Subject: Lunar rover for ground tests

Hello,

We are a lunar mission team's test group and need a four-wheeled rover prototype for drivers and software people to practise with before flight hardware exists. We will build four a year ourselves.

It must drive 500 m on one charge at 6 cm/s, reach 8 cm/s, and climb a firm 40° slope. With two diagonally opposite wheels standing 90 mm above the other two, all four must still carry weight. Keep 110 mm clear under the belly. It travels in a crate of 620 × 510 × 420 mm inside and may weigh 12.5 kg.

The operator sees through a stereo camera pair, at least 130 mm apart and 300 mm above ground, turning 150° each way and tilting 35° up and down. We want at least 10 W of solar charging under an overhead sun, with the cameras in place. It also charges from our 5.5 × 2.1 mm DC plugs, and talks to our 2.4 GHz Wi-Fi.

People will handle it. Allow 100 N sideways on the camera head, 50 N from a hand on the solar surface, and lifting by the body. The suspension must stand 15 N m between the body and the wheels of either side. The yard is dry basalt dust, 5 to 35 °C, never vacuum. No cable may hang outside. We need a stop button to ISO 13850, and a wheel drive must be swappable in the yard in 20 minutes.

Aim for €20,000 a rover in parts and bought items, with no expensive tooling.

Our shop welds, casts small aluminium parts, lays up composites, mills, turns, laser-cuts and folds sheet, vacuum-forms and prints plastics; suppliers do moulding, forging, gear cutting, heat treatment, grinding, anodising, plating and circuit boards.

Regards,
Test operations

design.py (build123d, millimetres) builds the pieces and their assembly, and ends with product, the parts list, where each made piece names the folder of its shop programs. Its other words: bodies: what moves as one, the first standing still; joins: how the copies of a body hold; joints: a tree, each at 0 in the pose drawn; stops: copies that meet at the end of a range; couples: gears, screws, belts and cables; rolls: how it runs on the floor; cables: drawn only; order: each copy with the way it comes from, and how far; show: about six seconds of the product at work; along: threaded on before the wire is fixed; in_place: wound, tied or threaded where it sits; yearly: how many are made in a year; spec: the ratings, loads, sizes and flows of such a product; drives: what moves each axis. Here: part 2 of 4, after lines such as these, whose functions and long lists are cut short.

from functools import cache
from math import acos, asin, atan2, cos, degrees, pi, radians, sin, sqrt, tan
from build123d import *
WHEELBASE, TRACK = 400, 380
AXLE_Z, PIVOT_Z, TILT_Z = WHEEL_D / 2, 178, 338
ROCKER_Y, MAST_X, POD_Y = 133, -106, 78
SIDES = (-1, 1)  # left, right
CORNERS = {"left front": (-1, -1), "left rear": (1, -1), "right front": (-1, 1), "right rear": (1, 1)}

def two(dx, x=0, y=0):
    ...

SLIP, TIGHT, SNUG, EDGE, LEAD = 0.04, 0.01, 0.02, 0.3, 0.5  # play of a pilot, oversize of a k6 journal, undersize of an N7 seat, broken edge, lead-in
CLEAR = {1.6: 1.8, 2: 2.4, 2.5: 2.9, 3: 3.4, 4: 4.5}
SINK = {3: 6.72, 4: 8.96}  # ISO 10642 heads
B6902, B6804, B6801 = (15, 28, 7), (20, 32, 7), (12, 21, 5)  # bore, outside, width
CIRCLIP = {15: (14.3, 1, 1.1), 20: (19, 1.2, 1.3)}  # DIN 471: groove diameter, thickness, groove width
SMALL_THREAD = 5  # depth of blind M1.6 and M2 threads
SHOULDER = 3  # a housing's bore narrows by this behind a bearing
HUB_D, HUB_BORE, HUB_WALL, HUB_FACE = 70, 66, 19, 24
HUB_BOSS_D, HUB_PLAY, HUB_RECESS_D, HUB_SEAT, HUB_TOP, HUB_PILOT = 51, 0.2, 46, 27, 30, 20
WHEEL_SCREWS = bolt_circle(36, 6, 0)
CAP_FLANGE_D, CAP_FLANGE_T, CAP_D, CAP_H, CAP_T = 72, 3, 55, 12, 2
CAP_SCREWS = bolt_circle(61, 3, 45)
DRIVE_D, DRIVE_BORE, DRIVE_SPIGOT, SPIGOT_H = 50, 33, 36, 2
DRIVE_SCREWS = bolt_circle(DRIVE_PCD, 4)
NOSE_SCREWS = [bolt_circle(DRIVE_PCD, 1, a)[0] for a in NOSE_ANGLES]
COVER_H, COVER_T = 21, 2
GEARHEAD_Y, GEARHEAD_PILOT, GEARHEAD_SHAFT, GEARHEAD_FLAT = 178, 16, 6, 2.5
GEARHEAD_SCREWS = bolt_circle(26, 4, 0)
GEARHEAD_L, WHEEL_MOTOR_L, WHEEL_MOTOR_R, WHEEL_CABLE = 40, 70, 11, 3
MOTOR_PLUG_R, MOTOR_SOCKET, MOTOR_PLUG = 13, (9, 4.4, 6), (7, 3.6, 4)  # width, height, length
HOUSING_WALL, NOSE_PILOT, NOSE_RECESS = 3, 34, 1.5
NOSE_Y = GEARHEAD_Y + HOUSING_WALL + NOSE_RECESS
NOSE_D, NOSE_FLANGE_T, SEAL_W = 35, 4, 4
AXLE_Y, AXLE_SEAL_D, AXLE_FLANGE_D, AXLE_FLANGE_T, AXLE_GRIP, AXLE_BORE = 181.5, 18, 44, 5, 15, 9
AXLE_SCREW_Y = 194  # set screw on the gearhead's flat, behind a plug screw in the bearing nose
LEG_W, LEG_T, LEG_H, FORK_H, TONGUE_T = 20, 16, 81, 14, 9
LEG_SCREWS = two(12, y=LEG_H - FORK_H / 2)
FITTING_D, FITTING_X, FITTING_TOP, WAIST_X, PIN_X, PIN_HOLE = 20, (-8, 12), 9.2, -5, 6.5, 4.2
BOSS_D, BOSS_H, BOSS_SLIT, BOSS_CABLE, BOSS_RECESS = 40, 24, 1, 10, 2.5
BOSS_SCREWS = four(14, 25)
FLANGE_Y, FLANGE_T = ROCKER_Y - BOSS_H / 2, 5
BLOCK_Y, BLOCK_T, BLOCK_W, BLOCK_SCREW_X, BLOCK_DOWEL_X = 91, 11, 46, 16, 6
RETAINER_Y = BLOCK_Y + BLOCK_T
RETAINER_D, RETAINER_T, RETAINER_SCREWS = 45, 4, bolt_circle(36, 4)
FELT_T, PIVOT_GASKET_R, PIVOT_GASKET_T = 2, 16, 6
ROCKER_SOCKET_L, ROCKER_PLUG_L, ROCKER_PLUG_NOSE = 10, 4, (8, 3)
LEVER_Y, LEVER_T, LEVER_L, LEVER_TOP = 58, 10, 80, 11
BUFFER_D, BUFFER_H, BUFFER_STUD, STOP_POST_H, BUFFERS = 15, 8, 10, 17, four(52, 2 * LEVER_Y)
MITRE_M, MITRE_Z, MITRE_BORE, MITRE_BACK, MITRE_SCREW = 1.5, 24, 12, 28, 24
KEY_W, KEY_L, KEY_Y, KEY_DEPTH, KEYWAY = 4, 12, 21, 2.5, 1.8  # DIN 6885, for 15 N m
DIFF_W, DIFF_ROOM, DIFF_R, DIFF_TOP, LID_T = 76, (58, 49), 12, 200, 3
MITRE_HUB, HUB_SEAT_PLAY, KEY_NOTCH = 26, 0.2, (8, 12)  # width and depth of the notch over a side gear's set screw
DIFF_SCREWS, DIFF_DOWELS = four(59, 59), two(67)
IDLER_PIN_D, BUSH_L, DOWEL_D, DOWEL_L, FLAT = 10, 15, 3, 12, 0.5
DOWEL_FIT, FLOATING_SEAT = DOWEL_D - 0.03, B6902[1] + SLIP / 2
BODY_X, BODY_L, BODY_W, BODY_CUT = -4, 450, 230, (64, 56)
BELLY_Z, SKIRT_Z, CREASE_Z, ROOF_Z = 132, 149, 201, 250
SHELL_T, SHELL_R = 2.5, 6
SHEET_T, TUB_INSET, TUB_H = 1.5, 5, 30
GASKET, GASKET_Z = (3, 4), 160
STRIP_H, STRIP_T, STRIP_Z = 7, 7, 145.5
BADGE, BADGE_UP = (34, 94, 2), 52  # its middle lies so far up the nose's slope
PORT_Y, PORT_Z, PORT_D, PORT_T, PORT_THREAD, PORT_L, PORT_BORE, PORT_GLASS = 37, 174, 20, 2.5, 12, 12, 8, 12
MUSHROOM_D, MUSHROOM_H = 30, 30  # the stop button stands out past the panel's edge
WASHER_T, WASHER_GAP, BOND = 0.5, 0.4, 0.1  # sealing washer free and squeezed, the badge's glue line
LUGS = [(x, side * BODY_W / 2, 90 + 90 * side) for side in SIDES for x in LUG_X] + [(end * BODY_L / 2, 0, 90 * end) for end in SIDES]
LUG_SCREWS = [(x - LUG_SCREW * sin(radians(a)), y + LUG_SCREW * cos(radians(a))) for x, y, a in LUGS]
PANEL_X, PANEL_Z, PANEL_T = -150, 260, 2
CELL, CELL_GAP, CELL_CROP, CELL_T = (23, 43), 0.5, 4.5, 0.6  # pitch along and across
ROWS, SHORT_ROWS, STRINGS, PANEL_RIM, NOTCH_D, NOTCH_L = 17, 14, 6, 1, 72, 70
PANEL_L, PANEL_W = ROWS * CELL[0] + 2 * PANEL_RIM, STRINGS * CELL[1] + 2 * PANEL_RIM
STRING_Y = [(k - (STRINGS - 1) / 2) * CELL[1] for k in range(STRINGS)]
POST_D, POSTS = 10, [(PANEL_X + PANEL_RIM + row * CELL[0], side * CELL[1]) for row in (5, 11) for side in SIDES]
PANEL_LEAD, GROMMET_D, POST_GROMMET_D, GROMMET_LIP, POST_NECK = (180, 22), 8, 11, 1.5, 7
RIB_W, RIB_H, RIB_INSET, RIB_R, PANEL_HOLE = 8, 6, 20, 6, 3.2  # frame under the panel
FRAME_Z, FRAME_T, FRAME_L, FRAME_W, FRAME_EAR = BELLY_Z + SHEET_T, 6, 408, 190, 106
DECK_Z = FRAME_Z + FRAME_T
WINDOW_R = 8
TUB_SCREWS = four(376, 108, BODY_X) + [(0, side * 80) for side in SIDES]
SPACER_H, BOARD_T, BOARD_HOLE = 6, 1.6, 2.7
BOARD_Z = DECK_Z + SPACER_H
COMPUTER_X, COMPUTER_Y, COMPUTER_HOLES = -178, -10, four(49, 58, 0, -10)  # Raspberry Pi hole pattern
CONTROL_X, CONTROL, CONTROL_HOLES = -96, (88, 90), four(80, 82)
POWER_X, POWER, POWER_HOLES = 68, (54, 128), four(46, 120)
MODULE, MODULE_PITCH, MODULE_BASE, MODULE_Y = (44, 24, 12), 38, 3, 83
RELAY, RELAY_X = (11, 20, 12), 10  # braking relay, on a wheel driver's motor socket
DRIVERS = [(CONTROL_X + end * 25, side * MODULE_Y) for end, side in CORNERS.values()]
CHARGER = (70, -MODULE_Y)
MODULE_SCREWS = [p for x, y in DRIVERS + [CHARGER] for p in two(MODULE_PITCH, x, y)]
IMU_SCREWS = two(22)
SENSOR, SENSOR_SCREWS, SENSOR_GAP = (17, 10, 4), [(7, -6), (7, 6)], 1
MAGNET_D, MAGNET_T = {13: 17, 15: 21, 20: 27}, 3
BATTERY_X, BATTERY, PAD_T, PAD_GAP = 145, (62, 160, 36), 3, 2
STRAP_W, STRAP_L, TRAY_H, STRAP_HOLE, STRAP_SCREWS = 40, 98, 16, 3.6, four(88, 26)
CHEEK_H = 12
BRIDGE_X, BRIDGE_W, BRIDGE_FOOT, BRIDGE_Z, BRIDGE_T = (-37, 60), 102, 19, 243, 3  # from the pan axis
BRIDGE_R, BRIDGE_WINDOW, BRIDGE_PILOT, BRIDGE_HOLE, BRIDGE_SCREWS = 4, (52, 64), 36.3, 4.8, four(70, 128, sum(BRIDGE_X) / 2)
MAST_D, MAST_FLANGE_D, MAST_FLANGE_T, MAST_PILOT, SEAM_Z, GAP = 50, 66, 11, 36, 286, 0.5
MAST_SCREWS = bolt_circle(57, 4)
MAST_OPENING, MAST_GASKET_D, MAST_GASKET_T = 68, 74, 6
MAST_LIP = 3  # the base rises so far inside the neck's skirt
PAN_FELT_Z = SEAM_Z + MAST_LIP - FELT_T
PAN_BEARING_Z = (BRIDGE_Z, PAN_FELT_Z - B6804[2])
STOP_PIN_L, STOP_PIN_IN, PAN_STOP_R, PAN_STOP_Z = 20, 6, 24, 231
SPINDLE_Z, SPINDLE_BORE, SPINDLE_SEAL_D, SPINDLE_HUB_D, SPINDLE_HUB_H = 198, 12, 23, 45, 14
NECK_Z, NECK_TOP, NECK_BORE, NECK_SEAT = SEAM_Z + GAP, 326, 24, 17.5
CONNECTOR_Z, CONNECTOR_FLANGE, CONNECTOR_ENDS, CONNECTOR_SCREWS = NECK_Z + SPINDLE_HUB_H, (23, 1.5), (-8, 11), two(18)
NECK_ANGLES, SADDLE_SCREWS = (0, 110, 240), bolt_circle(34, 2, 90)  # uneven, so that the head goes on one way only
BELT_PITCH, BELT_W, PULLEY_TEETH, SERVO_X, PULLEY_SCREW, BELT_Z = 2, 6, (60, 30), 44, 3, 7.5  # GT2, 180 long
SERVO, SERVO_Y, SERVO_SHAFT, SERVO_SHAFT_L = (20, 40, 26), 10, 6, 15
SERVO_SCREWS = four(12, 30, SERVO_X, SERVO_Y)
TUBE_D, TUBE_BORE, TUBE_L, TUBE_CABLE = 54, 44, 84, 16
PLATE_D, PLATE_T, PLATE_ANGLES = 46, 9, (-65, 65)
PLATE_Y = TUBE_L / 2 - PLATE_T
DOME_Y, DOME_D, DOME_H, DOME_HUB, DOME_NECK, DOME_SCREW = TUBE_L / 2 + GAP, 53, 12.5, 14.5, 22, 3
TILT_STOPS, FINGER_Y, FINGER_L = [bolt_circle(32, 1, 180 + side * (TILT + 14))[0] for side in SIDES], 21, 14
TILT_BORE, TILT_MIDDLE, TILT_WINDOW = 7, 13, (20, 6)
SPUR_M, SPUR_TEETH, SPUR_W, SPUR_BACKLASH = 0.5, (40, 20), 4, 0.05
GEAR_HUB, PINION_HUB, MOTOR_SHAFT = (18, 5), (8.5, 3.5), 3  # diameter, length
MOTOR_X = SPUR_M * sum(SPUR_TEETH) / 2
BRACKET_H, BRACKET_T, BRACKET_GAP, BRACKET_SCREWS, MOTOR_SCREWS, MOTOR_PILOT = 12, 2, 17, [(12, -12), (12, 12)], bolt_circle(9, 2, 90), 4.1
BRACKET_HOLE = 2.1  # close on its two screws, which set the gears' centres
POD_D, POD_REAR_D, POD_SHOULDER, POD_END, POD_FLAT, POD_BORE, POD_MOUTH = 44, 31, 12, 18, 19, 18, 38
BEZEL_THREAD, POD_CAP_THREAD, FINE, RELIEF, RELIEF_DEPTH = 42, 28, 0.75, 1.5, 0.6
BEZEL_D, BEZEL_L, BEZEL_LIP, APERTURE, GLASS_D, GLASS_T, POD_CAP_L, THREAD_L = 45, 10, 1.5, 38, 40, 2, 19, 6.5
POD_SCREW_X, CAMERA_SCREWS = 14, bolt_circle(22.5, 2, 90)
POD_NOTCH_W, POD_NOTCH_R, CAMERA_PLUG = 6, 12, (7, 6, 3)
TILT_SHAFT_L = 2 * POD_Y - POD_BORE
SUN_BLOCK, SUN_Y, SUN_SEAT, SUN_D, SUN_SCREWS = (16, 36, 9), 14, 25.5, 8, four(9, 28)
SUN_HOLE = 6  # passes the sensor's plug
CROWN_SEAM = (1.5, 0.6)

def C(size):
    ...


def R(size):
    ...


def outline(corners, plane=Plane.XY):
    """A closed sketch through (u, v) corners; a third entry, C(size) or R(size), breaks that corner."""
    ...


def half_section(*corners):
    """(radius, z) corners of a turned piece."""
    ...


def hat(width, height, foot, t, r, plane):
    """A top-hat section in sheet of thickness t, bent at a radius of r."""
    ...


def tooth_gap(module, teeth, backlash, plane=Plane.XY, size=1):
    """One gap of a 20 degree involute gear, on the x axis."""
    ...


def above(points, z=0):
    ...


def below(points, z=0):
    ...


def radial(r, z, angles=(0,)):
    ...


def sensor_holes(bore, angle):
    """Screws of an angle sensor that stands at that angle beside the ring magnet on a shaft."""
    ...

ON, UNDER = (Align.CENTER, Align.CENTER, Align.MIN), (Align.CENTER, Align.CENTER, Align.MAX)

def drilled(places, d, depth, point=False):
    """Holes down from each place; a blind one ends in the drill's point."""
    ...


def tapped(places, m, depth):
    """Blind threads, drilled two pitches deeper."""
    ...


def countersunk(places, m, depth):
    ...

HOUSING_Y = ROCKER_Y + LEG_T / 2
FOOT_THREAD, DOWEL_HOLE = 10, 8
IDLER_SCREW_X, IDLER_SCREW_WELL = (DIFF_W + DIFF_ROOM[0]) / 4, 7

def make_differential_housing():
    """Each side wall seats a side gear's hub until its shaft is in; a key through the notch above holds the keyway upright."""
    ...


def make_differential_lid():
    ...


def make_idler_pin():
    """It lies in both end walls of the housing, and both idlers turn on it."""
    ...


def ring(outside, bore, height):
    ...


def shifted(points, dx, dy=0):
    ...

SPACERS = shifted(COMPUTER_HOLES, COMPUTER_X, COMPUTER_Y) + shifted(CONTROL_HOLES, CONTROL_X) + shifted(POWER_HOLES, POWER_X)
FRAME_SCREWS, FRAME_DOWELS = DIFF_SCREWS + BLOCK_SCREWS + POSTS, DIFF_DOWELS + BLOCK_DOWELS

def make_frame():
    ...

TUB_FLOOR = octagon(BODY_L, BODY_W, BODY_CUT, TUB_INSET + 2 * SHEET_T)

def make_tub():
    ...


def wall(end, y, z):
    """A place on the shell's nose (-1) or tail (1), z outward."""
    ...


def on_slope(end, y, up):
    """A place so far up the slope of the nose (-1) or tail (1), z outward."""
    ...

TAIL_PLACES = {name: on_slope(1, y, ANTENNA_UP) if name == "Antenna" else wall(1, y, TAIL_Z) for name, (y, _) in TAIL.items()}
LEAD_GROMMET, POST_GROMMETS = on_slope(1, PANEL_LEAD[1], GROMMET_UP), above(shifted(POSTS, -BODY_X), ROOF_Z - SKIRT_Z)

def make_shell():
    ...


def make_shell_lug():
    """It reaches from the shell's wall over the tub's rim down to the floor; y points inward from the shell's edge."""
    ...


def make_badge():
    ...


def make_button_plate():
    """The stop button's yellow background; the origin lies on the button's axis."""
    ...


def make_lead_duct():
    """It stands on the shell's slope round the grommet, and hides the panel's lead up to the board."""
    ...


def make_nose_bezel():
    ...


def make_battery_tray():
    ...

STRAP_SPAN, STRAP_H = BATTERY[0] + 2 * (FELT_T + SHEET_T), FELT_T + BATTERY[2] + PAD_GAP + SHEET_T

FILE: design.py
def make_battery_strap():
    with BuildPart() as strap:
        extrude(hat(STRAP_SPAN, STRAP_H, (STRAP_L - STRAP_SPAN) / 2, SHEET_T, SHEET_T, Plane.XZ), STRAP_W / 2, both=True)
        drilled(below(STRAP_SCREWS), STRAP_HOLE, SHEET_T)
    return strap.part


def cushion(length, width, thickness):
    with BuildPart() as pad:
        with BuildSketch():
            RectangleRounded(length, width, 2)
        extrude(amount=thickness)
    return pad.part


def make_battery_pad():
    return cushion(BATTERY[0] - 6, STRAP_W, PAD_T)


def make_battery_liner():
    return cushion(*BATTERY[:2], FELT_T)


def make_battery_cheek():
    return cushion(CHEEK_H, STRAP_W, FELT_T)


def board(size, holes):
    with BuildPart() as laminate:
        with BuildSketch():
            RectangleRounded(*size, 2)
        extrude(amount=BOARD_T)
        drilled(below(holes), BOARD_HOLE, BOARD_T)
    return laminate.part


def make_power_board():
    return board(POWER, POWER_HOLES)


def make_controller_board():
    return board(CONTROL, CONTROL_HOLES)


def make_panel_board():
    """The origin is the middle of its front edge."""
    with BuildPart() as panel:
        with BuildSketch():
            RectangleRounded(PANEL_L, PANEL_W, 3, align=(Align.MIN, Align.CENTER))
            SlotOverall(2 * NOTCH_L, NOTCH_D, mode=Mode.SUBTRACT)
        extrude(amount=PANEL_T)
        drilled(below(shifted(POSTS, -PANEL_X)), PANEL_HOLE, PANEL_T)
    return panel.part


def make_panel_frame():
    """A grid of ribs bonded under the board, open round the mast, that keeps a hand's load off the cells."""
    length, width = PANEL_L - 2 * RIB_INSET, PANEL_W - 2 * RIB_INSET
    posts, rim = shifted(POSTS, -PANEL_X), (width - RIB_W) / 2
    xs = [RIB_INSET + RIB_W / 2, posts[0][0], posts[-1][0], RIB_INSET + length - RIB_W / 2]
    ys = [-rim, -CELL[1], CELL[1], rim]
    with BuildPart() as frame:
        with BuildSketch() as grid:
            with Locations((PANEL_L / 2, 0)):
                Rectangle(length, width)
            for x0, x1 in zip(xs, xs[1:]):
                for y0, y1 in zip(ys, ys[1:]):
                    with Locations(((x0 + x1) / 2, (y0 + y1) / 2)):
                        Rectangle(x1 - x0 - RIB_W, y1 - y0 - RIB_W, mode=Mode.SUBTRACT)
            Rectangle(2 * NOTCH_L, 2 * CELL[1] - RIB_W, mode=Mode.SUBTRACT)
            fillet(grid.vertices(), RIB_R)
        extrude(amount=RIB_H)
        chamfer(frame.faces().sort_by(Axis.Z)[0].edges(), EDGE)
        drilled(below(posts), PANEL_HOLE, RIB_H)
    return frame.part


POST_L, POST_SHOULDER, POST_THREAD = PANEL_Z - RIB_H - DECK_Z, ROOF_Z - SHELL_T - GROMMET_LIP - DECK_Z, 9


def make_panel_post():
    """The roof's grommet lands on its shoulder, which sets the shell's height."""
    with BuildPart() as post:
        revolve(half_section((0, 0), (POST_D / 2, 0, C(LEAD)), (POST_D / 2, POST_SHOULDER), (POST_NECK / 2, POST_SHOULDER), (POST_NECK / 2, POST_L, C(LEAD)), (0, POST_L)), Axis.Z)
        tapped(below([(0, 0)]), 4, FOOT_THREAD)
        tapped([Pos(0, 0, POST_L)], 3, POST_THREAD)
    return post.part


# Mast

BRIDGE_H = BRIDGE_Z - DECK_Z
CLINCH_HOLE, BELT_TAKE_UP, PAN_SENSOR_SCREWS = 4.2, 2, sensor_holes(B6804[0], 180)


def make_mast_bridge():
    with BuildPart() as bridge:
        extrude(hat(BRIDGE_W, BRIDGE_H, BRIDGE_FOOT, BRIDGE_T, BRIDGE_R, Plane.YZ.offset(BRIDGE_X[0])), BRIDGE_X[1] - BRIDGE_X[0])
        with BuildSketch(Plane.XZ):
            with Locations((sum(BRIDGE_X) / 2, BRIDGE_H / 2)):
                RectangleRounded(*BRIDGE_WINDOW, WINDOW_R)
        extrude(amount=BRIDGE_W, both=True, mode=Mode.SUBTRACT)
        with BuildSketch(Plane.XY.offset(BRIDGE_H)):
            Circle(BRIDGE_PILOT / 2)
            with Locations(*SERVO_SCREWS):  # slots to tension the belt
                SlotCenterToCenter(BELT_TAKE_UP, CLEAR[2.5])
        extrude(amount=-BRIDGE_T, mode=Mode.SUBTRACT)
        drilled(above(MAST_SCREWS, BRIDGE_H), CLINCH_HOLE, BRIDGE_T)
        drilled(above(PAN_SENSOR_SCREWS, BRIDGE_H), CLEAR[2], BRIDGE_T)
        drilled([Pos(PAN_STOP_R, 0, BRIDGE_H)], CLEAR[3], BRIDGE_T)
        drilled(below(BRIDGE_SCREWS), BRIDGE_HOLE, BRIDGE_T)
    return bridge.part


def make_mast_gasket():
    return ring(MAST_GASKET_D, MAST_FLANGE_D, MAST_GASKET_T)


MAST_H = SEAM_Z - BRIDGE_Z


def make_mast_base():
    """Its lip rises behind the seam, so that sand falls out again; the stop pin hangs under it, inside the body."""
    lip, top = SPINDLE_HUB_D / 2 - GAP, MAST_H + MAST_LIP
    seat, land, upper = (B6804[1] - SNUG) / 2, (B6804[1] - SHOULDER) / 2, PAN_BEARING_Z[1] - BRIDGE_Z
    with BuildPart() as base:
        revolve(half_section((seat, -1.5, C(LEAD)), (MAST_PILOT / 2, -1.5, C(EDGE)), (MAST_PILOT / 2, 0), (MAST_FLANGE_D / 2, 0, C(EDGE)), (MAST_FLANGE_D / 2, MAST_FLANGE_T, R(1)), (MAST_D / 2, MAST_FLANGE_T),
                             (MAST_D / 2, MAST_H, C(LEAD)), (lip, MAST_H), (lip, top, C(EDGE)), (seat, top, C(EDGE)), (seat, upper), (land, upper), (land, B6804[2]), (seat, B6804[2])), Axis.Z)
        drilled(above(MAST_SCREWS, MAST_FLANGE_T), CLEAR[3], MAST_FLANGE_T)
        drilled(above(MAST_SCREWS, MAST_FLANGE_T), 6, 3)
        tapped(below(PAN_SENSOR_SCREWS), 2, SMALL_THREAD)
        drilled(below([(PAN_STOP_R, 0)]), DOWEL_FIT, STOP_PIN_IN + 1, point=True)
    return base.part


SPINDLE_HUB_Z, SPINDLE_L, RADIAL_THREAD = NECK_Z + MAST_LIP - SPINDLE_Z, CONNECTOR_Z - SPINDLE_Z, 7.5


def make_pan_spindle():
    r, journal, hub, top = (B6804[0] - SLIP) / 2, (B6804[0] + TIGHT) / 2, (SPINDLE_HUB_D - SLIP) / 2, SPINDLE_L
    groove_d, _, width = CIRCLIP[B6804[0]]
    clip, seal = PAN_BEARING_Z[0] - SPINDLE_Z, PAN_FELT_Z - SPINDLE_Z
    with BuildPart() as spindle:
        revolve(half_section((SPINDLE_BORE / 2, 0), (r, 0, C(LEAD)), (r, clip - width), (groove_d / 2, clip - width), (groove_d / 2, clip), (journal, clip), (journal, seal), (SPINDLE_SEAL_D / 2, seal, C(EDGE)),
                             (SPINDLE_SEAL_D / 2, SPINDLE_HUB_Z), (hub, SPINDLE_HUB_Z, C(EDGE)), (hub, top, C(LEAD)), (SPINDLE_BORE / 2, top, C(1))), Axis.Z)
        tapped(radial(SPINDLE_HUB_D / 2, top - SPINDLE_HUB_H / 2, NECK_ANGLES), 3, RADIAL_THREAD)
        drilled(radial(B6804[0] / 2, PAN_STOP_Z - SPINDLE_Z, [180]), DOWEL_FIT, B6804[0] / 2)
        tapped(above(CONNECTOR_SCREWS, top), 2, SMALL_THREAD)
        with Locations(*radial(r - FLAT, 0, [180])):
            Box(4 * PULLEY_SCREW, r, 1, align=ON, mode=Mode.SUBTRACT)
    return spindle.part


SUNK = 0.3  # countersunk heads lie so far under a round face


def mast_neck_section():
    top = NECK_TOP - NECK_Z
    return half_section((SPINDLE_HUB_D / 2, 0, C(LEAD)), (MAST_D / 2, 0, C(LEAD)), (MAST_D / 2, top), (NECK_BORE / 2, top), (NECK_BORE / 2, SPINDLE_HUB_H, C(LEAD)), (SPINDLE_HUB_D / 2, SPINDLE_HUB_H))


def make_mast_neck():
    top = NECK_TOP - NECK_Z
    with BuildPart() as neck:
        revolve(mast_neck_section(), Axis.Z)
        drilled(radial(MAST_D, TILT_Z - NECK_Z, [90]), TUBE_D, 2 * MAST_D)  # saddle
        drilled(below(SADDLE_SCREWS), CLEAR[3], top)
        drilled(below(SADDLE_SCREWS), 6, NECK_SEAT)
        countersunk(radial(MAST_D / 2 - SUNK, SPINDLE_HUB_H / 2, NECK_ANGLES), 3, 4)
    return neck.part


# Head

def make_head_tube():
    """Its axis is y."""
    with BuildPart() as tube:
        ends = [(TUBE_BORE / 2, PLATE_Y), (PLATE_D / 2, PLATE_Y), (PLATE_D / 2, TUBE_L / 2, C(LEAD)), (TUBE_D / 2, TUBE_L / 2, C(LEAD))]
        revolve(outline(ends + [(r, -y, *rest) for r, y, *rest in reversed(ends)]), Axis.Y)
        with Locations((0, SUN_Y, SUN_SEAT)):
            Box(TUBE_D, SUN_BLOCK[1] + 0.4, 2, align=ON, mode=Mode.SUBTRACT)
        drilled([Pos(x, y + SUN_Y, SUN_SEAT) for x, y in SUN_SCREWS], 2, SUN_SEAT)
        drilled([Pos(0, SUN_Y, SUN_SEAT)], SUN_HOLE, SUN_SEAT)
        with Locations((0, 0, TUBE_D / 2)):
            Box(CROWN_SEAM[0], TUBE_L, 2 * CROWN_SEAM[1], mode=Mode.SUBTRACT)
        drilled(below([(0, 0)], -TUBE_D / 2), TUBE_CABLE, TUBE_D / 2)
        drilled(below(SADDLE_SCREWS, -TUBE_D / 2), 3, TUBE_D / 2)
        countersunk(tube_screws(), 3, 6)
    return tube.part


def tube_screws():
    return [Rot(-90, 0, 0) * p for side in SIDES for p in radial(TUBE_D / 2 - SUNK, side * (PLATE_Y + PLATE_T / 2), PLATE_ANGLES)]


PLATE_LIP = PLATE_T - FELT_T - B6801[2]


def make_tilt_end_plate():
    r, seat, land = (PLATE_D - SLIP) / 2, (B6801[1] - TIGHT) / 2, (B6801[1] - SHOULDER) / 2
    with BuildPart() as plate:
        revolve(half_section((land, 0, C(EDGE)), (r, 0, C(LEAD)), (r, PLATE_T, C(EDGE)), (seat, PLATE_T, C(EDGE)), (seat, PLATE_LIP), (land, PLATE_LIP)), Axis.Z)
        tapped(radial(PLATE_D / 2, PLATE_T / 2, PLATE_ANGLES), 3, RADIAL_THREAD)
        tapped(below(BRACKET_SCREWS + sensor_holes(TILT_MIDDLE, 180)), 2, SMALL_THREAD)
        drilled(below(TILT_STOPS), DOWEL_FIT, STOP_PIN_IN + 1, point=True)
    return plate.part


def make_motor_bracket():
    right = [(8.5, 15, R(1)), (15, 15, R(2)), (19.5, 7, R(2))]
    with BuildPart() as bracket:
        extrude(outline(right + [(u, -v, r) for u, v, r in reversed(right)]), BRACKET_H)
        with Locations((MOTOR_X, 0, BRACKET_T)):
            Box(20, BRACKET_GAP, BRACKET_H, align=ON, mode=Mode.SUBTRACT)
        drilled(below(BRACKET_SCREWS), BRACKET_HOLE, BRACKET_H)
        drilled(below([(MOTOR_X, 0)]), MOTOR_PILOT, BRACKET_T)
        drilled(below(shifted(MOTOR_SCREWS, MOTOR_X)), CLEAR[1.6], BRACKET_T)
    return bracket.part


SPUR_Y = PLATE_Y - GAP - SPUR_W
TILT_FLATS, TILT_FLAT_L = [(TILT_MIDDLE, SPUR_Y - GEAR_HUB[1] / 2)] + [(B6801[0], side * (POD_Y - POD_SCREW_X)) for side in SIDES], 6


def make_tilt_shaft():
    middle, journal, end, half = (TILT_MIDDLE - SLIP) / 2, (B6801[0] + TIGHT) / 2, (B6801[0] - SLIP) / 2, TILT_SHAFT_L / 2
    seat = PLATE_Y + PLATE_LIP
    steps = [(middle, seat), (journal, seat), (journal, seat + B6801[2]), (end, seat + B6801[2] + LEAD), (end, half, C(LEAD)), (TILT_BORE / 2, half)]
    with BuildPart() as shaft:
        revolve(half_section(*steps, *((r, -z, *rest) for r, z, *rest in reversed(steps))), Axis.Z)
        with Locations(*(p for d, z in TILT_FLATS for p in radial(d / 2 - FLAT, z, [180]))):
            Box(TILT_FLAT_L, TILT_MIDDLE, 1, align=ON, mode=Mode.SUBTRACT)
        with BuildSketch(Plane.ZX):  # cable window
            SlotOverall(*TILT_WINDOW)
        extrude(amount=TILT_MIDDLE, mode=Mode.SUBTRACT)
        drilled(radial(TILT_MIDDLE / 2, FINGER_Y, [180]), DOWEL_FIT, TILT_MIDDLE / 2)
    return shaft.part


def spur_section(teeth, bore, hub):
    tip, lead_in = SPUR_M * (teeth + 2) / 2, [C(EDGE)] if bore > MOTOR_SHAFT else []
    return half_section((bore / 2, -hub[1], *lead_in), (hub[0] / 2, -hub[1], C(EDGE)), (hub[0] / 2, 0), (tip, 0), (tip, SPUR_W), (bore / 2, SPUR_W))


def spur(teeth, bore, hub, screw, first_gap):
    with BuildPart() as gear:
        revolve(spur_section(teeth, bore, hub), Axis.Z)
        gap = extrude(tooth_gap(SPUR_M, teeth, SPUR_BACKLASH), SPUR_W, dir=(0, 0, 1), mode=Mode.PRIVATE)
        with PolarLocations(0, teeth, first_gap):
            add(gap, mode=Mode.SUBTRACT)
        drilled(radial(hub[0] / 2, -hub[1] / 2, [180]), screw, hub[0] / 2)
    return gear.part


def make_tilt_gear():
    return spur(SPUR_TEETH[0], TILT_MIDDLE, GEAR_HUB, 3, 0)


def make_tilt_pinion():
    return spur(SPUR_TEETH[1], MOTOR_SHAFT, PINION_HUB, 2, 180 / SPUR_TEETH[1])


DOME_L, DOME_THREAD_R = POD_Y - POD_FLAT - DOME_Y, 13


def make_tilt_dome():
    """It spaces the pod from the bearing."""
    r = B6801[0] / 2
    with BuildPart() as dome:
        revolve(half_section((r, -FELT_T - GAP), (DOME_HUB / 2, -FELT_T - GAP, C(EDGE)), (DOME_HUB / 2, 0), (DOME_D / 2, 0, C(EDGE)), (DOME_D / 2, DOME_H, R(7)), (DOME_NECK / 2, DOME_H),
                             (DOME_NECK / 2, DOME_L, C(EDGE)), (r, DOME_L)), Axis.Z)
        drilled(radial(DOME_D / 2, DOME_SCREW), 3, DOME_D / 2)
        drilled(radial(DOME_D / 2, DOME_SCREW), CLEAR[3], DOME_D / 2 - DOME_THREAD_R, point=True)
    return dome.part


def make_camera_pod():
    """z points forward from the tilt axis, x to the middle of the head. Its set screw clocks it on the shaft, and retaining compound fills the play."""
    front, rear, s = BEZEL_THREAD / 2, POD_CAP_THREAD / 2, POD_SHOULDER
    with BuildPart() as pod:
        revolve(half_section((POD_BORE / 2, -POD_END), (rear, -POD_END, C(LEAD)), (rear, -s - RELIEF), (rear - RELIEF_DEPTH, -s - RELIEF), (rear - RELIEF_DEPTH, -s), (POD_REAR_D / 2, -s), (POD_D / 2, -4, R(14)), (POD_D / 2, s),
                             (front - RELIEF_DEPTH, s), (front - RELIEF_DEPTH, s + RELIEF), (front, s + RELIEF), (front, POD_END, C(LEAD)), (POD_MOUTH / 2, POD_END), (POD_MOUTH / 2, s), (POD_BORE / 2, s, C(LEAD))), Axis.Z)
        with Locations(*radial(POD_FLAT, -1)):
            Box(2 * s, POD_D, POD_D, align=ON, mode=Mode.SUBTRACT)
        drilled(radial(POD_FLAT, 0), B6801[0], POD_FLAT)
        with BuildSketch(Plane.XY.offset(-POD_END)):  # the lead's way from the camera's back to the shaft
            SlotOverall(POD_NOTCH_R, POD_NOTCH_W, align=(Align.MIN, Align.CENTER))
        extrude(amount=POD_END, mode=Mode.SUBTRACT)
        drilled([Pos(POD_SCREW_X, 0, s)], 3, s)
        tapped(below(CAMERA_SCREWS, -POD_END), 1.6, SMALL_THREAD)
    return pod.part


def make_pod_bezel():
    core, seat = (BEZEL_THREAD - FINE) / 2, BEZEL_L - BEZEL_LIP
    with BuildPart() as bezel:
        revolve(half_section((BEZEL_THREAD / 2, 0), (BEZEL_D / 2, 0, C(EDGE)), (BEZEL_D / 2, BEZEL_L, R(2)), (APERTURE / 2, BEZEL_L, C(1)), (APERTURE / 2, seat), (core, seat), (core, THREAD_L), (BEZEL_THREAD / 2, THREAD_L)), Axis.Z)
    return bezel.part


def make_pod_cap():
    core = (POD_CAP_THREAD - FINE) / 2
    with BuildPart() as cap:
        revolve(half_section((POD_CAP_THREAD / 2, 0), (POD_REAR_D / 2, 0, C(EDGE)), (POD_REAR_D / 2, -POD_CAP_L, R(3)), (0, -POD_CAP_L), (0, CAP_T - POD_CAP_L), (core, CAP_T - POD_CAP_L), (core, -THREAD_L), (POD_CAP_THREAD / 2, -THREAD_L)), Axis.Z)
    return cap.part


def make_sensor_block():
    with BuildPart() as block:
        with BuildSketch():
            RectangleRounded(*SUN_BLOCK[:2], 3)
        extrude(amount=SUN_BLOCK[2])
        chamfer(block.edges().group_by(Axis.Z)[-1], 1)
        Hole(SUN_D / 2)
        drilled(below(SUN_SCREWS), CLEAR[2], SUN_BLOCK[2])
    return block.part


# Standard parts

def hex_socket(z, across, depth):
    with BuildSketch(Plane.XY.offset(z), mode=Mode.PRIVATE) as key:
        RegularPolygon(across / 2, 6, major_radius=False)
    extrude(key.sketch, -depth, mode=Mode.SUBTRACT)


@cache
def screw(standard, m, length):
    shank = [(0, -length), (m / 2, -length, C(0.12 * m))]
    if standard == "ISO4762":
        d, key = {1.6: (3, 1.5), 2: (3.8, 1.5), 2.5: (4.5, 2), 3: (5.5, 2.5), 4: (7, 3)}[m]
        top, head = m, [(m / 2, 0), (d / 2, 0), (d / 2, m, C(0.1 * m))]
    elif standard == "ISO7380":
        key, top = {2.5: 1.5, 3: 2, 4: 2.5}[m], 0.55 * m
        head = [(m / 2, 0), (0.95 * m, 0), (0.95 * m, 0.12 * m), (0.6 * m, top, R(0.3 * m))]
    elif standard == "ISO10642":
        key, top, head = {3: 2, 4: 2.5}[m], 0, [(m / 2, (m - SINK[m]) / 2), (SINK[m] / 2, 0)]
    else:
        key, top, head = m / 2, 0, [(m / 2, 0)]
    with BuildPart() as part:
        revolve(half_section(*shank, *head, (0, top)), Axis.Z)
        hex_socket(top, key, 0.5 * m)
    return part.part


THIN_NUTS = {6: (0.75, 10, 3), 8: (1, 13, 4), 12: (1, 18, 6), 16: (1, 24, 8)}  # ISO 4035: pitch, across flats, height


def hex_nut(m, across, height):
    with BuildPart() as nut:
        with BuildSketch():
            RegularPolygon(across / 2, 6, major_radius=False)
            Circle(m / 2, mode=Mode.SUBTRACT)
        extrude(amount=height)
    return nut.part


def thin_nut(m):
    return hex_nut(m, *THIN_NUTS[m][1:])


def sealing_washer(m):
    return ring(m + 3, m + 0.2, WASHER_T)


@cache
def bearing_ring(size, outer):
    bore, outside, width = size
    race = bore + 0.32 * (outside - bore)
    a, b = (race + 0.4, outside) if outer else (bore, race)
    with BuildPart() as part:
        Cylinder(b / 2, width, align=ON)
        Hole(a / 2)
        chamfer(part.edges().filter_by(GeomType.CIRCLE).group_by(SortBy.RADIUS)[-1 if outer else 0], EDGE)
    return part.part


@cache
def circlip(shaft):
    groove, thick, _ = CIRCLIP[shaft]
    with BuildPart() as clip:
        with BuildSketch():
            Circle(groove / 2 + 2.2)
            Circle(groove / 2, mode=Mode.SUBTRACT)
            Rectangle(2, shaft, align=(Align.CENTER, Align.MIN), mode=Mode.SUBTRACT)
        extrude(amount=thick)
    return clip.part


def dowel(length):
    with BuildPart() as pin:
        Cylinder(DOWEL_D / 2, length, align=ON)
        chamfer(pin.edges().filter_by(GeomType.CIRCLE), EDGE)
    return pin.part


def make_key():
    with BuildPart() as key:
        with BuildSketch():
            SlotOverall(KEY_L, KEY_W)
        extrude(amount=KEY_W)
    return key.part


def make_insert():
    with BuildPart() as insert:
        Cylinder(2, 6, align=UNDER)
        Hole(1.5)
    return insert.part


def make_clinch_nut():
    with BuildPart() as nut:
        Cylinder(3.15, 1.5, align=ON)
        Cylinder(CLINCH_HOLE / 2, 0.9, align=UNDER)
        Hole(1.5)
    return nut.part


def make_board_spacer():
    with BuildPart() as spacer:
        with BuildSketch():
            RegularPolygon(2.5, 6, major_radius=False)
        extrude(amount=SPACER_H)
        Cylinder(1.25, 5, align=UNDER)
        drilled([Pos(0, 0, SPACER_H)], 2.5, 4.5)
    return spacer.part


# Bought units

def flatted_shaft(d, length, start):
    """A motor's output, with its flat toward +x."""
    with BuildPart() as shaft:
        with Locations((0, 0, start)):
            Cylinder((d - SLIP) / 2, length - start, align=ON)
        with Locations(((d - SLIP) / 2, 0, start + 0.5)):
            Box(2 * FLAT, d, length, align=ON, mode=Mode.SUBTRACT)
    return shaft.part


def make_wheel_gearmotor():
    """The keyed socket for phases and Hall sensors lies on the tail, which stands clear of the leg once the cover is off."""
    pilot = (GEARHEAD_PILOT - SLIP) / 2
    with BuildPart() as motor:
        revolve(half_section((0, -WHEEL_MOTOR_L), (WHEEL_MOTOR_R, -WHEEL_MOTOR_L), (WHEEL_MOTOR_R, -GEARHEAD_L), (16, -GEARHEAD_L, C(1)), (16, 0, C(LEAD)), (pilot, 0), (pilot, SPIGOT_H, C(EDGE)), (0, SPIGOT_H)), Axis.Z)
        with Locations((0, MOTOR_PLUG_R, MOTOR_SOCKET[2] - WHEEL_MOTOR_L)):
            Box(*MOTOR_SOCKET, align=UNDER)
            Box(*MOTOR_PLUG, align=ON)  # the mated plug is one piece with it
        drilled(above(GEARHEAD_SCREWS), 3, 6)
    return motor.part


def make_rocker_socket():
    """It lies flush in the pivot shaft's end."""
    with BuildPart() as socket:
        Cylinder((BOSS_CABLE - BOND) / 2, ROCKER_SOCKET_L, align=UNDER)
        drilled([Pos()], ROCKER_PLUG_NOSE[0] + 0.1, ROCKER_PLUG_NOSE[1] + GAP)
    return socket.part


def make_rocker_plug():
    """It sits in the boss, and mates as the rocker goes onto its flange."""
    r, (nose, length) = (BOSS_CABLE - BOND) / 2, ROCKER_PLUG_NOSE
    with BuildPart() as plug:
        revolve(half_section((0, -length), (nose / 2, -length, C(LEAD)), (nose / 2, 0), (r, 0), (r, ROCKER_PLUG_L, C(EDGE)), (0, ROCKER_PLUG_L)), Axis.Z)
    return plug.part


def make_wheel_seal():
    rim, lip = B6902[1] / 2 + 0.1, AXLE_SEAL_D / 2 - 0.2  # as they stand before fitting
    with BuildPart() as seal:
        revolve(half_section((12, 0), (rim, 0, C(EDGE)), (rim, SEAL_W), (lip, SEAL_W), (lip, SEAL_W - 1), (12, SEAL_W - 1.5)), Axis.Z)
    return seal.part


def make_mitre_gear():
    """The origin is the apex. The teeth stand a quarter of a pitch off the keyway, so that four like gears mesh."""
    pitch, toe = MITRE_M * MITRE_Z / 2, 0.72
    tip = (pitch + MITRE_M / sqrt(2), pitch - MITRE_M / sqrt(2))
    with BuildPart() as gear:
        revolve(half_section((MITRE_BORE / 2, 14.5), (2 * pitch * toe - 14.5, 14.5), (tip[0] * toe, tip[1] * toe), tip, (16, 20), (MITRE_HUB / 2, 20), (MITRE_HUB / 2, MITRE_BACK, C(LEAD)), (MITRE_BORE / 2, MITRE_BACK, C(EDGE))), Axis.Z)
        gap = loft([tooth_gap(MITRE_M, MITRE_Z * sqrt(2), 0.1, Plane((0, 0, 2 * pitch * size), (1, 0, -1), (1, 0, 1)), size) for size in (0.6, 1.1)], ruled=True, mode=Mode.PRIVATE)
        with PolarLocations(0, MITRE_Z, 90 / MITRE_Z):
            add(gap, mode=Mode.SUBTRACT)
        Box(KEY_W, MITRE_BORE / 2 + KEYWAY, MITRE_BACK, align=(Align.CENTER, Align.MIN, Align.MIN), mode=Mode.SUBTRACT)
        drilled(radial(MITRE_HUB / 2, MITRE_SCREW, [90]), 4, MITRE_HUB / 2)
    return gear.part


def make_idler_bush():
    """Pressed into an idler's back; its flange takes the gear's thrust."""
    bore, seat, flange = IDLER_PIN_D / 2, (MITRE_BORE + SNUG) / 2, DIFF_ROOM[0] / 2 - MITRE_BACK - SLIP
    with BuildPart() as bush:
        revolve(half_section((bore, flange - BUSH_L, C(EDGE)), (seat, flange - BUSH_L, C(EDGE)), (seat, 0), (9, 0), (9, flange), (bore, flange, C(EDGE))), Axis.Z)
    return bush.part


def make_buffer():
    with BuildPart() as buffer:
        Cylinder(BUFFER_D / 2, BUFFER_H, align=ON)
        Cylinder(2, BUFFER_STUD, align=UNDER)
    return buffer.part


def pulley_radius(teeth):
    return teeth * BELT_PITCH / (2 * pi) - 0.25


def pulley(teeth, bore, hub):
    r = pulley_radius(teeth)
    with BuildPart() as wheel:
        revolve(half_section((bore / 2, 0), (hub / 2, 0), (hub / 2, 6), (r + 2, 6), (r + 2, 7), (r, 7), (r, 14), (r + 2, 14), (r + 2, 15), (bore / 2, 15, C(EDGE))), Axis.Z)
        with Locations((0, 0, 7)), PolarLocations(r - 0.2, teeth):
            Cylinder(0.55, 7, align=ON, mode=Mode.SUBTRACT)
        drilled(radial(hub / 2, PULLEY_SCREW), 3, hub / 2)
    return wheel.part


def make_pan_belt():
    big, small = (pulley_radius(z) for z in PULLEY_TEETH)
    a = asin((big - small) / SERVO_X)
    with BuildPart() as belt:
        with BuildSketch():
            for t, mode in ((0.8, Mode.ADD), (0, Mode.SUBTRACT)):
                p, q = ((big + t) * sin(a), (big + t) * cos(a)), (SERVO_X + (small + t) * sin(a), (small + t) * cos(a))
                with BuildLine():
                    ThreePointArc(p, (-big - t, 0), (p[0], -p[1]))
                    Line((p[0], -p[1]), (q[0], -q[1]))
                    ThreePointArc((q[0], -q[1]), (SERVO_X + small + t, 0), q)
                    Line(q, p)
                make_face(mode=mode)
        extrude(amount=BELT_W)
    return belt.part


def make_pan_servo():
    """It hangs by its back; the origin lies over its shaft."""
    with BuildPart() as servo:
        with BuildSketch(), Locations((0, SERVO_Y)):
            RectangleRounded(*SERVO[:2], 2)
        extrude(amount=-SERVO[2])
        drilled(above(shifted(SERVO_SCREWS, -SERVO_X)), 2.5, 6)
    return servo.part


TILT_MOTOR_L = 27


def make_tilt_gearmotor():
    with BuildPart() as motor:
        Cylinder(6, TILT_MOTOR_L, align=UNDER)
        Box(10, 12, TILT_MOTOR_L, align=UNDER, mode=Mode.INTERSECT)
        Box(10, 12, 12, align=UNDER)
        Cylinder(2, 0.7, align=ON)
        drilled(above(MOTOR_SCREWS), 1.6, 3)
    return motor.part


def make_angle_sensor():
    """It reads a ring magnet across its edge at x = 0."""
    with BuildPart() as sensor:
        Box(SENSOR[1], SENSOR[0], SENSOR[2], align=(Align.MIN, Align.CENTER, Align.MAX))
        drilled(above(SENSOR_SCREWS), 2.2, SENSOR[2])
    return sensor.part


def make_head_camera():
    """Round board with two flats, M12 x 0.5 lens mount and lens; the mount's foot is its pilot in the pod."""
    pilot = (POD_BORE - SLIP) / 2
    with BuildPart() as camera:
        revolve(half_section((0, -BOARD_T), (13, -BOARD_T), (13, 0), (pilot, 0), (pilot, 3, C(LEAD)), (7, 3), (7, 10), (6, 10), (6, 26), (8, 26), (8, 34, C(LEAD)), (6, 34), (5, 33), (0, 33)), Axis.Z)
        Box(POD_BORE, POD_D, 2 * POD_D, mode=Mode.INTERSECT)
        with Locations((0, 0, -BOARD_T)):
            Box(*CAMERA_PLUG, align=UNDER)  # 4-way JST SH socket with its mated plug
        drilled(above(CAMERA_SCREWS), CLEAR[1.6], BOARD_T)
    return camera.part


def disc(d, height):
    with BuildPart() as plain:
        Cylinder(d / 2, height, align=ON)
    return plain.part

def make_module():
    """A cased circuit on an aluminium base plate."""
    with BuildPart() as module:
        Box(*MODULE[:2], MODULE_BASE, align=ON)
        Box(MODULE_PITCH - 7, *MODULE[1:], align=ON)
        drilled(below(two(MODULE_PITCH)), CLEAR[2.5], MODULE_BASE)
    return module.part


IMU_H = 8


def make_inertial_unit():
    with BuildPart() as unit:
        Box(28, 18, MODULE_BASE, align=ON)
        Box(15, 18, IMU_H, align=ON)
        drilled(below(IMU_SCREWS), CLEAR[2.5], MODULE_BASE)
    return unit.part


COMPUTER_PARTS = {"front USB": (-18, 33, (14, 17, 15)), "rear USB": (0, 33, (14, 17, 15)), "network": (18, 33, (16, 21, 13)), "header": (24.5, -10, (5, 50, 8)),
                  "heat sink": (2, -12, (15, 15, 7)), "antenna": (-10, 16, (3, 3, 1.5))}
USB_PLUG = (15, 18, 7)  # short-bodied USB-A plug; it needs 12 more to draw out


def usb_plug(stack, side):
    """The middle of the plug in the lower (left camera) or upper socket of a stack, from the board's top."""
    x, y, size = COMPUTER_PARTS[stack]
    return x, y + (size[1] + USB_PLUG[1]) / 2, size[2] * (2 + side) / 4


def make_computer():
    with BuildPart() as computer:
        with BuildSketch():
            RectangleRounded(56, 85, 3)
        extrude(amount=BOARD_T)
        for x, y, size in COMPUTER_PARTS.values():
            with Locations((x, y, BOARD_T)):
                Box(*size, align=ON)
        with Locations((0, 0, BOARD_T)), Locations(*(usb_plug(stack, side) for stack in ("front USB", "rear USB") for side in SIDES)):
            Box(*USB_PLUG)  # the mated plugs are one piece with it
        drilled(below(COMPUTER_HOLES), BOARD_HOLE, BOARD_T)
    return computer.part


def make_battery():
    with BuildPart() as battery:
        Box(*BATTERY, align=ON)
        fillet(battery.edges().filter_by(Axis.Y), 3)
    return battery.part


TAIL_DEPTH = 24


def tail_fitting(m, *head):
    """A switch or socket that a nut holds in the wall: threaded barrel below z = 0, head above."""
    with BuildPart() as fitting:
        revolve(half_section((0, -TAIL_DEPTH), (m / 2 - 1, -TAIL_DEPTH), (m / 2 - 1, -PORT_L), (m / 2, -PORT_L), (m / 2, 0), *head, (0, head[-1][1])), Axis.Z)
    return fitting.part


def grommet(hole, bore):
    r = hole / 2
    with BuildPart() as rubber:
        revolve(half_section((bore / 2, -SHELL_T - GROMMET_LIP), (r + 1, -SHELL_T - GROMMET_LIP, C(1)), (r + 1, -SHELL_T), (r, -SHELL_T), (r, 0),
                             (r + GROMMET_LIP, 0), (r + GROMMET_LIP, GROMMET_LIP, R(1)), (bore / 2, GROMMET_LIP)), Axis.Z)
    return rubber.part


def make_head_connector():
    (d, t), (low, high), r = CONNECTOR_FLANGE, CONNECTOR_ENDS, SPINDLE_BORE / 2 - 0.1
    with BuildPart() as connector:
        revolve(half_section((0, low), (r, low, C(LEAD)), (r, 0), (d / 2, 0), (d / 2, t), (r, t), (r, high, C(1)), (0, high)), Axis.Z)
        drilled(above(CONNECTOR_SCREWS, t), CLEAR[2], t)
    return connector.part


def make_cable_saddle():
    with BuildPart() as saddle:
        with BuildSketch(Plane.YZ), Locations((0, 9)):
            RectangleRounded(18, 18, 3)
            RectangleRounded(15, 15, 1.5, mode=Mode.SUBTRACT)
        extrude(amount=2.5, both=True)
        Box(14, 18, 1.5, align=ON)
    return saddle.part


def seam(angle):
    """Sealant in the wedge between two of the tub's walls."""
    t = SHEET_T
    with BuildPart() as bead:
        revolve(half_section((0.4, 0.1), (2 * t, 0.1, R(1.6 * t)), (2 * t, TUB_H), (t, TUB_H), (t, t, R(0.6 * t)), (0.4, t)), Axis.Z, angle)
    return bead.part


def tub_band(thick, height):
    """A strip laid round the tub's wall."""
    with BuildPart() as band:
        for reach, mode in ((2 * SHEET_T + thick, Mode.ADD), (2 * SHEET_T, Mode.SUBTRACT)):
            with BuildSketch():
                Polygon(*TUB_FLOOR, align=None)
                offset(amount=reach)
            extrude(amount=height / 2, both=True, mode=mode)
    return band.part


def cell_string(rows):
    """Cells with cropped corners on two ribbons, from the panel's rear edge forward."""
    with BuildPart() as string:
        with BuildSketch() as cells:
            with Locations((-rows * CELL[0] / 2, 0)), GridLocations(CELL[0], 0, rows, 1):
                Rectangle(CELL[0] - CELL_GAP, CELL[1] - CELL_GAP)
            chamfer(cells.vertices(), CELL_CROP)
            with Locations((-rows * CELL[0] / 2, 0)), GridLocations(0, CELL[1] / 2, 1, 2):
                Rectangle((rows - 1) * CELL[0], 3)
        extrude(amount=CELL_T)
    return string.part


# Places; on a transverse axis, z points away from the rover's middle

def outward(x, y, z, side):
    return Plane((x, side * y, z), (-side, 0, 0), (0, side, 0)).location


def hubs(y):
    return [outward(end * WHEELBASE / 2, y, AXLE_Z, side) for end, side in CORNERS.values()]


def pivots(y):
    return [outward(0, y, PIVOT_Z, side) for side in SIDES]


def idlers(x):
    return [Rot(0, 0, -90) * p for p in pivots(x)]


def mast(z, x=0):
    return Pos(MAST_X + x, 0, z)


def cheeks(y, x=0):
    return [Plane((MAST_X + x, side * y, TILT_Z), (1, 0, 0), (0, side, 0)).location for side in SIDES]


def pods(z):
    return [Plane((MAST_X - z, side * POD_Y, TILT_Z), (0, -side, 0), (-1, 0, 0)).location for side in SIDES]


def ports(z):
    return [SHELL * wall(-1, side * PORT_Y, PORT_Z) * Pos(0, 0, WASHER_GAP + z) for side in SIDES]


CORNER_ANGLE = degrees(atan2(BODY_CUT[1], BODY_CUT[0]))


def seams(*corners):
    """At corners of the tub's floor, x square to the wall before."""
    walls = [(TUB_FLOOR[k - 1], TUB_FLOOR[k]) for k in corners]
    return [Plane((BODY_X + b[0], b[1], BELLY_Z), (b[1] - a[1], a[0] - b[0], 0), (0, 0, 1)).location for a, b in walls]


def tail(name, z=0):
    return SHELL * TAIL_PLACES[name] * Pos(0, 0, WASHER_GAP + z)


def behind_wall(m):
    return -WASHER_GAP - SHELL_T - THIN_NUTS[m][2]


def each(frames, places):
    return [frame * place for frame in frames for place in places]


def loom_z(side):
    return 216 + 4 * side


def beside_magnet(bore, angle):
    return Rot(0, 0, angle) * Pos(MAGNET_D[bore] / 2 + SENSOR_GAP, 0, 0)


SHELL, HEAD, TURNED = Pos(BODY_X, 0, SKIRT_Z), mast(TILT_Z), Rot(0, 0, 180)
FITTINGS = [Pos(end * WHEELBASE / 2, side * ROCKER_Y, PIVOT_Z) * Rot(0, 0, 90 - 90 * end) for end, side in CORNERS.values()]
BRIDGE_UNDER, PANEL_END = BRIDGE_Z - BRIDGE_T, PANEL_X + PANEL_L - PANEL_RIM
SENSORS = [pivots(BLOCK_Y)[0] * beside_magnet(15, 90), mast(BRIDGE_UNDER) * beside_magnet(20, 180), cheeks(PLATE_Y)[0] * beside_magnet(13, 180)]
TILT_MOTOR = cheeks(PLATE_Y - BRACKET_H, MOTOR_X)[1]
SUN = HEAD * Pos(0, SUN_Y, SUN_SEAT)
STOP_PINS = (each([mast(0)], below([(PAN_STOP_R, 0)], BRIDGE_Z + STOP_PIN_IN) + radial(SPINDLE_BORE / 2, PAN_STOP_Z, [180]))
             + each(cheeks(PLATE_Y)[1:], below(TILT_STOPS, STOP_PIN_IN)))  # in the mast base, the spindle and the right end plate
NOSE_CAMERA_L = 18

SCREWS = {  # standard, thread, length, places
    "Wheel screw": ("ISO4762", 3, 8, each(hubs(TRACK / 2 + HUB_TOP), above(WHEEL_SCREWS))),
    "Cap screw": ("ISO7380", 2.5, 8, each(hubs(TRACK / 2 + HUB_FACE + CAP_FLANGE_T), above(CAP_SCREWS))),
    "Nose screw": ("ISO4762", 3, 10, each(hubs(NOSE_Y + NOSE_FLANGE_T), above(NOSE_SCREWS))),
    "Gearhead screw": ("ISO10642", 3, 8, each(hubs(GEARHEAD_Y + HOUSING_WALL), above(GEARHEAD_SCREWS))),
    "Axle set screw": ("ISO4026", 3, 5, each(hubs(AXLE_SCREW_Y), radial(GEARHEAD_FLAT - SLIP / 2 + 5, 0))),
    "Cover screw": ("ISO4762", 3, 40, each(hubs(ROCKER_Y - LEG_T / 2 - COVER_H + 3), below(DRIVE_SCREWS))),
    "Leg screw": ("ISO7380", 4, 20, each(hubs(HOUSING_Y), above(LEG_SCREWS))),
    "Bar screw": ("ISO7380", 4, 25, each(FITTINGS, [Pos(PIN_X, 0, FITTING_TOP)])),
    "Boss screw": ("ISO4762", 4, 25, each(pivots(FLANGE_Y + BOSS_H - 4), above(BOSS_SCREWS))),
    "Retainer screw": ("ISO10642", 3, 12, each(pivots(RETAINER_Y + RETAINER_T), above(RETAINER_SCREWS))),
    "Lever screw": ("ISO4762", 4, 25, each(pivots(LEVER_Y), radial(LEVER_TOP, 0, [90]))),
    "Gear set screw": ("ISO4026", 4, 5, each(pivots(MITRE_SCREW), radial(MITRE_BORE / 2 - KEY_DEPTH + KEY_W + 5, 0, [90]))),
    "Idler set screw": ("ISO4026", 4, 10, [Pos(IDLER_SCREW_X, 0, PIVOT_Z + IDLER_PIN_D / 2 - FLAT + 10)]),
    "Frame screw": ("ISO10642", 4, 14, below(FRAME_SCREWS, FRAME_Z)),
    "Stop post screw": ("ISO10642", 4, 12, below(BUFFERS, FRAME_Z)),
    "Plug screw": ("ISO7380", 4, 5, each(hubs(AXLE_SCREW_Y), radial(NOSE_D / 2, 0))),
    "Connector screw": ("ISO4762", 2, 5, each([mast(CONNECTOR_Z)], above(CONNECTOR_SCREWS, CONNECTOR_FLANGE[1]))),
    "Lid screw": ("ISO4762", 3, 8, above(DIFF_SCREWS, DIFF_TOP + LID_T)),
    "Inertial unit screw": ("ISO4762", 2.5, 6, above(IMU_SCREWS, DIFF_TOP + LID_T + MODULE_BASE)),
    "Board screw": ("ISO4762", 2.5, 5, above(SPACERS, BOARD_Z + BOARD_T)),
    "Module screw": ("ISO4762", 2.5, 8, above(MODULE_SCREWS, DECK_Z + MODULE_BASE)),
    "Strap screw": ("ISO4762", 3, 8, above(shifted(STRAP_SCREWS, BATTERY_X), DECK_Z + 2 * SHEET_T)),
    "Tub screw": ("ISO7380", 4, 8, below(TUB_SCREWS, BELLY_Z)),
    "Shell screw": ("ISO7380", 3, 8, below(shifted(LUG_SCREWS, BODY_X), BELLY_Z)),
    "Panel screw": ("ISO7380", 3, 16, above(POSTS, PANEL_Z + PANEL_T)),
    "Bridge screw": ("ISO4762", 4, 8, above(shifted(BRIDGE_SCREWS, MAST_X), DECK_Z + BRIDGE_T)),
    "Mast screw": ("ISO4762", 3, 16, above(shifted(MAST_SCREWS, MAST_X), BRIDGE_Z + MAST_FLANGE_T - 3)),
    "Servo screw": ("ISO4762", 2.5, 8, above(shifted(SERVO_SCREWS, MAST_X), BRIDGE_Z)),
    "Sensor screw": ("ISO4762", 2, 8, each(SENSORS[::2], below(SENSOR_SCREWS, -SENSOR[2]))),
    "Pan sensor screw": ("ISO4762", 2, 10, each(SENSORS[1:2], below(SENSOR_SCREWS, -SENSOR[2]))),
    "Pulley set screw": ("ISO4026", 3, 5, [mast(SPINDLE_Z, x) * radial(d / 2 - FLAT + 5, PULLEY_SCREW, [a])[0] for x, d, a in ((0, B6804[0], 180), (SERVO_X, SERVO_SHAFT, 0))]),
    "Neck screw": ("ISO10642", 3, 8, each([mast(NECK_Z)], radial(MAST_D / 2 - SUNK, SPINDLE_HUB_H / 2, NECK_ANGLES))),
    "Saddle screw": ("ISO4762", 3, 12, each([mast(NECK_Z)], below(SADDLE_SCREWS, NECK_SEAT))),
    "End plate screw": ("ISO10642", 3, 10, each([HEAD], tube_screws())),
    "Bracket screw": ("ISO4762", 2, 16, each(cheeks(PLATE_Y - BRACKET_H)[1:], below(BRACKET_SCREWS))),
    "Motor screw": ("ISO4762", 1.6, 4, each([TILT_MOTOR], above(MOTOR_SCREWS, BRACKET_T))),
    "Tilt gear set screw": ("ISO4026", 3, 3, each(cheeks(SPUR_Y)[1:], radial(TILT_MIDDLE / 2 - FLAT + 3, -GEAR_HUB[1] / 2, [180]))),
    "Pinion set screw": ("ISO4026", 2, 3, each(cheeks(SPUR_Y, MOTOR_X)[1:], radial(MOTOR_SHAFT / 2 - FLAT + 3, -PINION_HUB[1] / 2, [180]))),
    "Dome set screw": ("ISO4026", 3, 6, each(cheeks(DOME_Y), radial(B6801[0] / 2 + 6, DOME_SCREW))),
    "Pod set screw": ("ISO4026", 3, 6, each(pods(B6801[0] / 2 - FLAT + 6), [Pos(POD_SCREW_X, 0, 0)])),
    "Camera screw": ("ISO4762", 1.6, 5, each(pods(-POD_END - BOARD_T), below(CAMERA_SCREWS))),
    "Block screw": ("ISO4762", 2, 12, each([SUN], above(SUN_SCREWS, SUN_BLOCK[2]))),
}


def at(places, piece):
    return [place * piece for place in places]


def screws(name):
    *size, places = SCREWS[name]
    return at(places, screw(*size))


if __name__ == "__main__":
    assembly = Compound(children=[
        Pos(0, 0, FRAME_Z) * make_frame(),  # Frame-1
        Pos(BODY_X, 0, BELLY_Z) * make_tub(),  # Tub-1
        *at(seams(0, 3, 4, 7), seam(90 - CORNER_ANGLE)),  # End seam
        *at(seams(1, 2, 5, 6), seam(CORNER_ANGLE)),  # Side seam
        Pos(BODY_X, 0, STRIP_Z) * tub_band(STRIP_T, STRIP_H - GAP),  # Light strip-1
        Pos(BODY_X, 0, GASKET_Z) * tub_band(*GASKET),  # Shell gasket-1
        SHELL * make_shell(),  # Shell-1
        *at([Pos(BODY_X + x, y, FRAME_Z) * Rot(0, 0, a) for x, y, a in LUGS], make_shell_lug()),  # Shell lug
        *at(below(shifted(LUG_SCREWS, BODY_X), FRAME_Z), make_insert()),  # Insert
        SHELL * on_slope(-1, 0, BADGE_UP) * Pos(0, 0, BOND) * make_badge(),  # Badge-1
        *at(ports(0), make_nose_bezel()),  # Nose bezel
        *at(ports(1), disc(PORT_GLASS, 1)),  # Nose window
        *at(ports(GAP - NOSE_CAMERA_L), disc(PORT_BORE - 0.1, NOSE_CAMERA_L)),  # Nose camera
        *at(ports(behind_wall(PORT_THREAD)), thin_nut(PORT_THREAD)),  # Bezel nut
        tail("Charging socket") * tail_fitting(8, (5.5, 0), (5.5, 2, C(LEAD)), (2.8, 2), (2.8, -7), (1, -7), (1, 0.5)),  # Charging socket-1
        tail("Main switch") * tail_fitting(16, (9.5, 0), (9.5, 2, C(1)), (6, 2), (6, 4, R(1))),  # Main switch-1
        tail("Stop button") * tail_fitting(16, (10, 0), (10, 12), (7, 12), (7, 18), (MUSHROOM_D / 2, 18), (MUSHROOM_D / 2, MUSHROOM_H, R(5))),  # Stop button-1
        tail("Antenna") * tail_fitting(6, (5, 0), (5, 8), (4, 10), (4, 30, R(3))),  # Antenna-1
        tail("Charging socket", behind_wall(8)) * thin_nut(8),  # Charging socket nut-1
        tail("Main switch", behind_wall(16)) * thin_nut(16),  # Main switch nut-1
        tail("Stop button", behind_wall(16)) * thin_nut(16),  # Stop button nut-1
        tail("Antenna", behind_wall(6)) * thin_nut(6),  # Antenna nut-1
        *at(ports(-WASHER_T), sealing_washer(PORT_THREAD)),  # Bezel washer
        tail("Charging socket", -WASHER_T) * sealing_washer(8),  # Charging socket washer-1
        tail("Main switch", -WASHER_T) * sealing_washer(16),  # Main switch washer-1
        tail("Stop button", -WASHER_T) * sealing_washer(16),  # Stop button washer-1
        tail("Antenna", -WASHER_T) * sealing_washer(6),  # Antenna washer-1
        SHELL * TAIL_PLACES["Stop button"] * Pos(0, 0, BOND) * make_button_plate(),  # Button plate-1
        SHELL * LEAD_GROMMET * grommet(GROMMET_D, 3.2),  # Grommet-1
        SHELL * Pos(*LEAD_GROMMET.position) * make_lead_duct(),  # Lead duct-1
        *at(above(POSTS, ROOF_Z), grommet(POST_GROMMET_D, POST_NECK - 0.1)),  # Post grommet
        *at(above(POSTS, DECK_Z), make_panel_post()),  # Panel post
        Pos(PANEL_X, 0, PANEL_Z - RIB_H) * make_panel_frame(),  # Panel frame-1
        Pos(PANEL_X, 0, PANEL_Z) * make_panel_board(),  # Panel board-1
        *at([Pos(PANEL_END, y, PANEL_Z + PANEL_T) for y in STRING_Y if abs(y) > CELL[1]], cell_string(ROWS)),  # Long solar string
        *at([Pos(PANEL_END, y, PANEL_Z + PANEL_T) for y in STRING_Y if abs(y) < CELL[1]], cell_string(SHORT_ROWS)),  # Short solar string
        Pos(BATTERY_X, 0, DECK_Z) * make_battery_tray(),  # Battery tray-1
        Pos(BATTERY_X, 0, DECK_Z + SHEET_T) * make_battery_liner(),  # Battery liner-1
        *at([Pos(BATTERY_X, 0, DECK_Z) * radial(BATTERY[k % 2] / 2, TRAY_H - CHEEK_H / 2, [90 * k])[0] for k in range(4)], make_battery_cheek()),  # Battery cheek
        Pos(BATTERY_X, 0, DECK_Z + SHEET_T + FELT_T) * make_battery(),  # Battery-1
        Pos(BATTERY_X, 0, DECK_Z + STRAP_H - PAD_T) * make_battery_pad(),  # Battery pad-1
        Pos(BATTERY_X, 0, DECK_Z + SHEET_T) * make_battery_strap(),  # Battery strap-1
        *at(above(SPACERS, DECK_Z), make_board_spacer()),  # Board spacer
        Pos(COMPUTER_X, COMPUTER_Y, BOARD_Z) * make_computer(),  # Computer-1
        Pos(CONTROL_X, 0, BOARD_Z) * make_controller_board(),  # Controller board-1
        Pos(POWER_X, 0, BOARD_Z) * make_power_board(),  # Power board-1
        *at(above(DRIVERS, DECK_Z), make_module()),  # Wheel driver
        *at(above(shifted(DRIVERS, RELAY_X), DECK_Z + MODULE[2]), cushion(*RELAY)),  # Braking relay
        Pos(*CHARGER, DECK_Z) * make_module(),  # Charger-1
        Pos(0, 0, DIFF_TOP + LID_T) * make_inertial_unit(),  # Inertial unit-1
        *at(SENSORS, make_angle_sensor()),  # Angle sensor
        Pos(0, 0, PIVOT_Z) * make_differential_housing(),  # Differential housing-1
        Pos(0, 0, DIFF_TOP) * make_differential_lid(),  # Differential lid-1
        *at(pivots(0) + idlers(0), make_mitre_gear()),  # Mitre gear
        idlers(0)[0] * make_idler_pin(),  # Idler pin-1
        *at(idlers(MITRE_BACK), make_idler_bush()),  # Idler bush
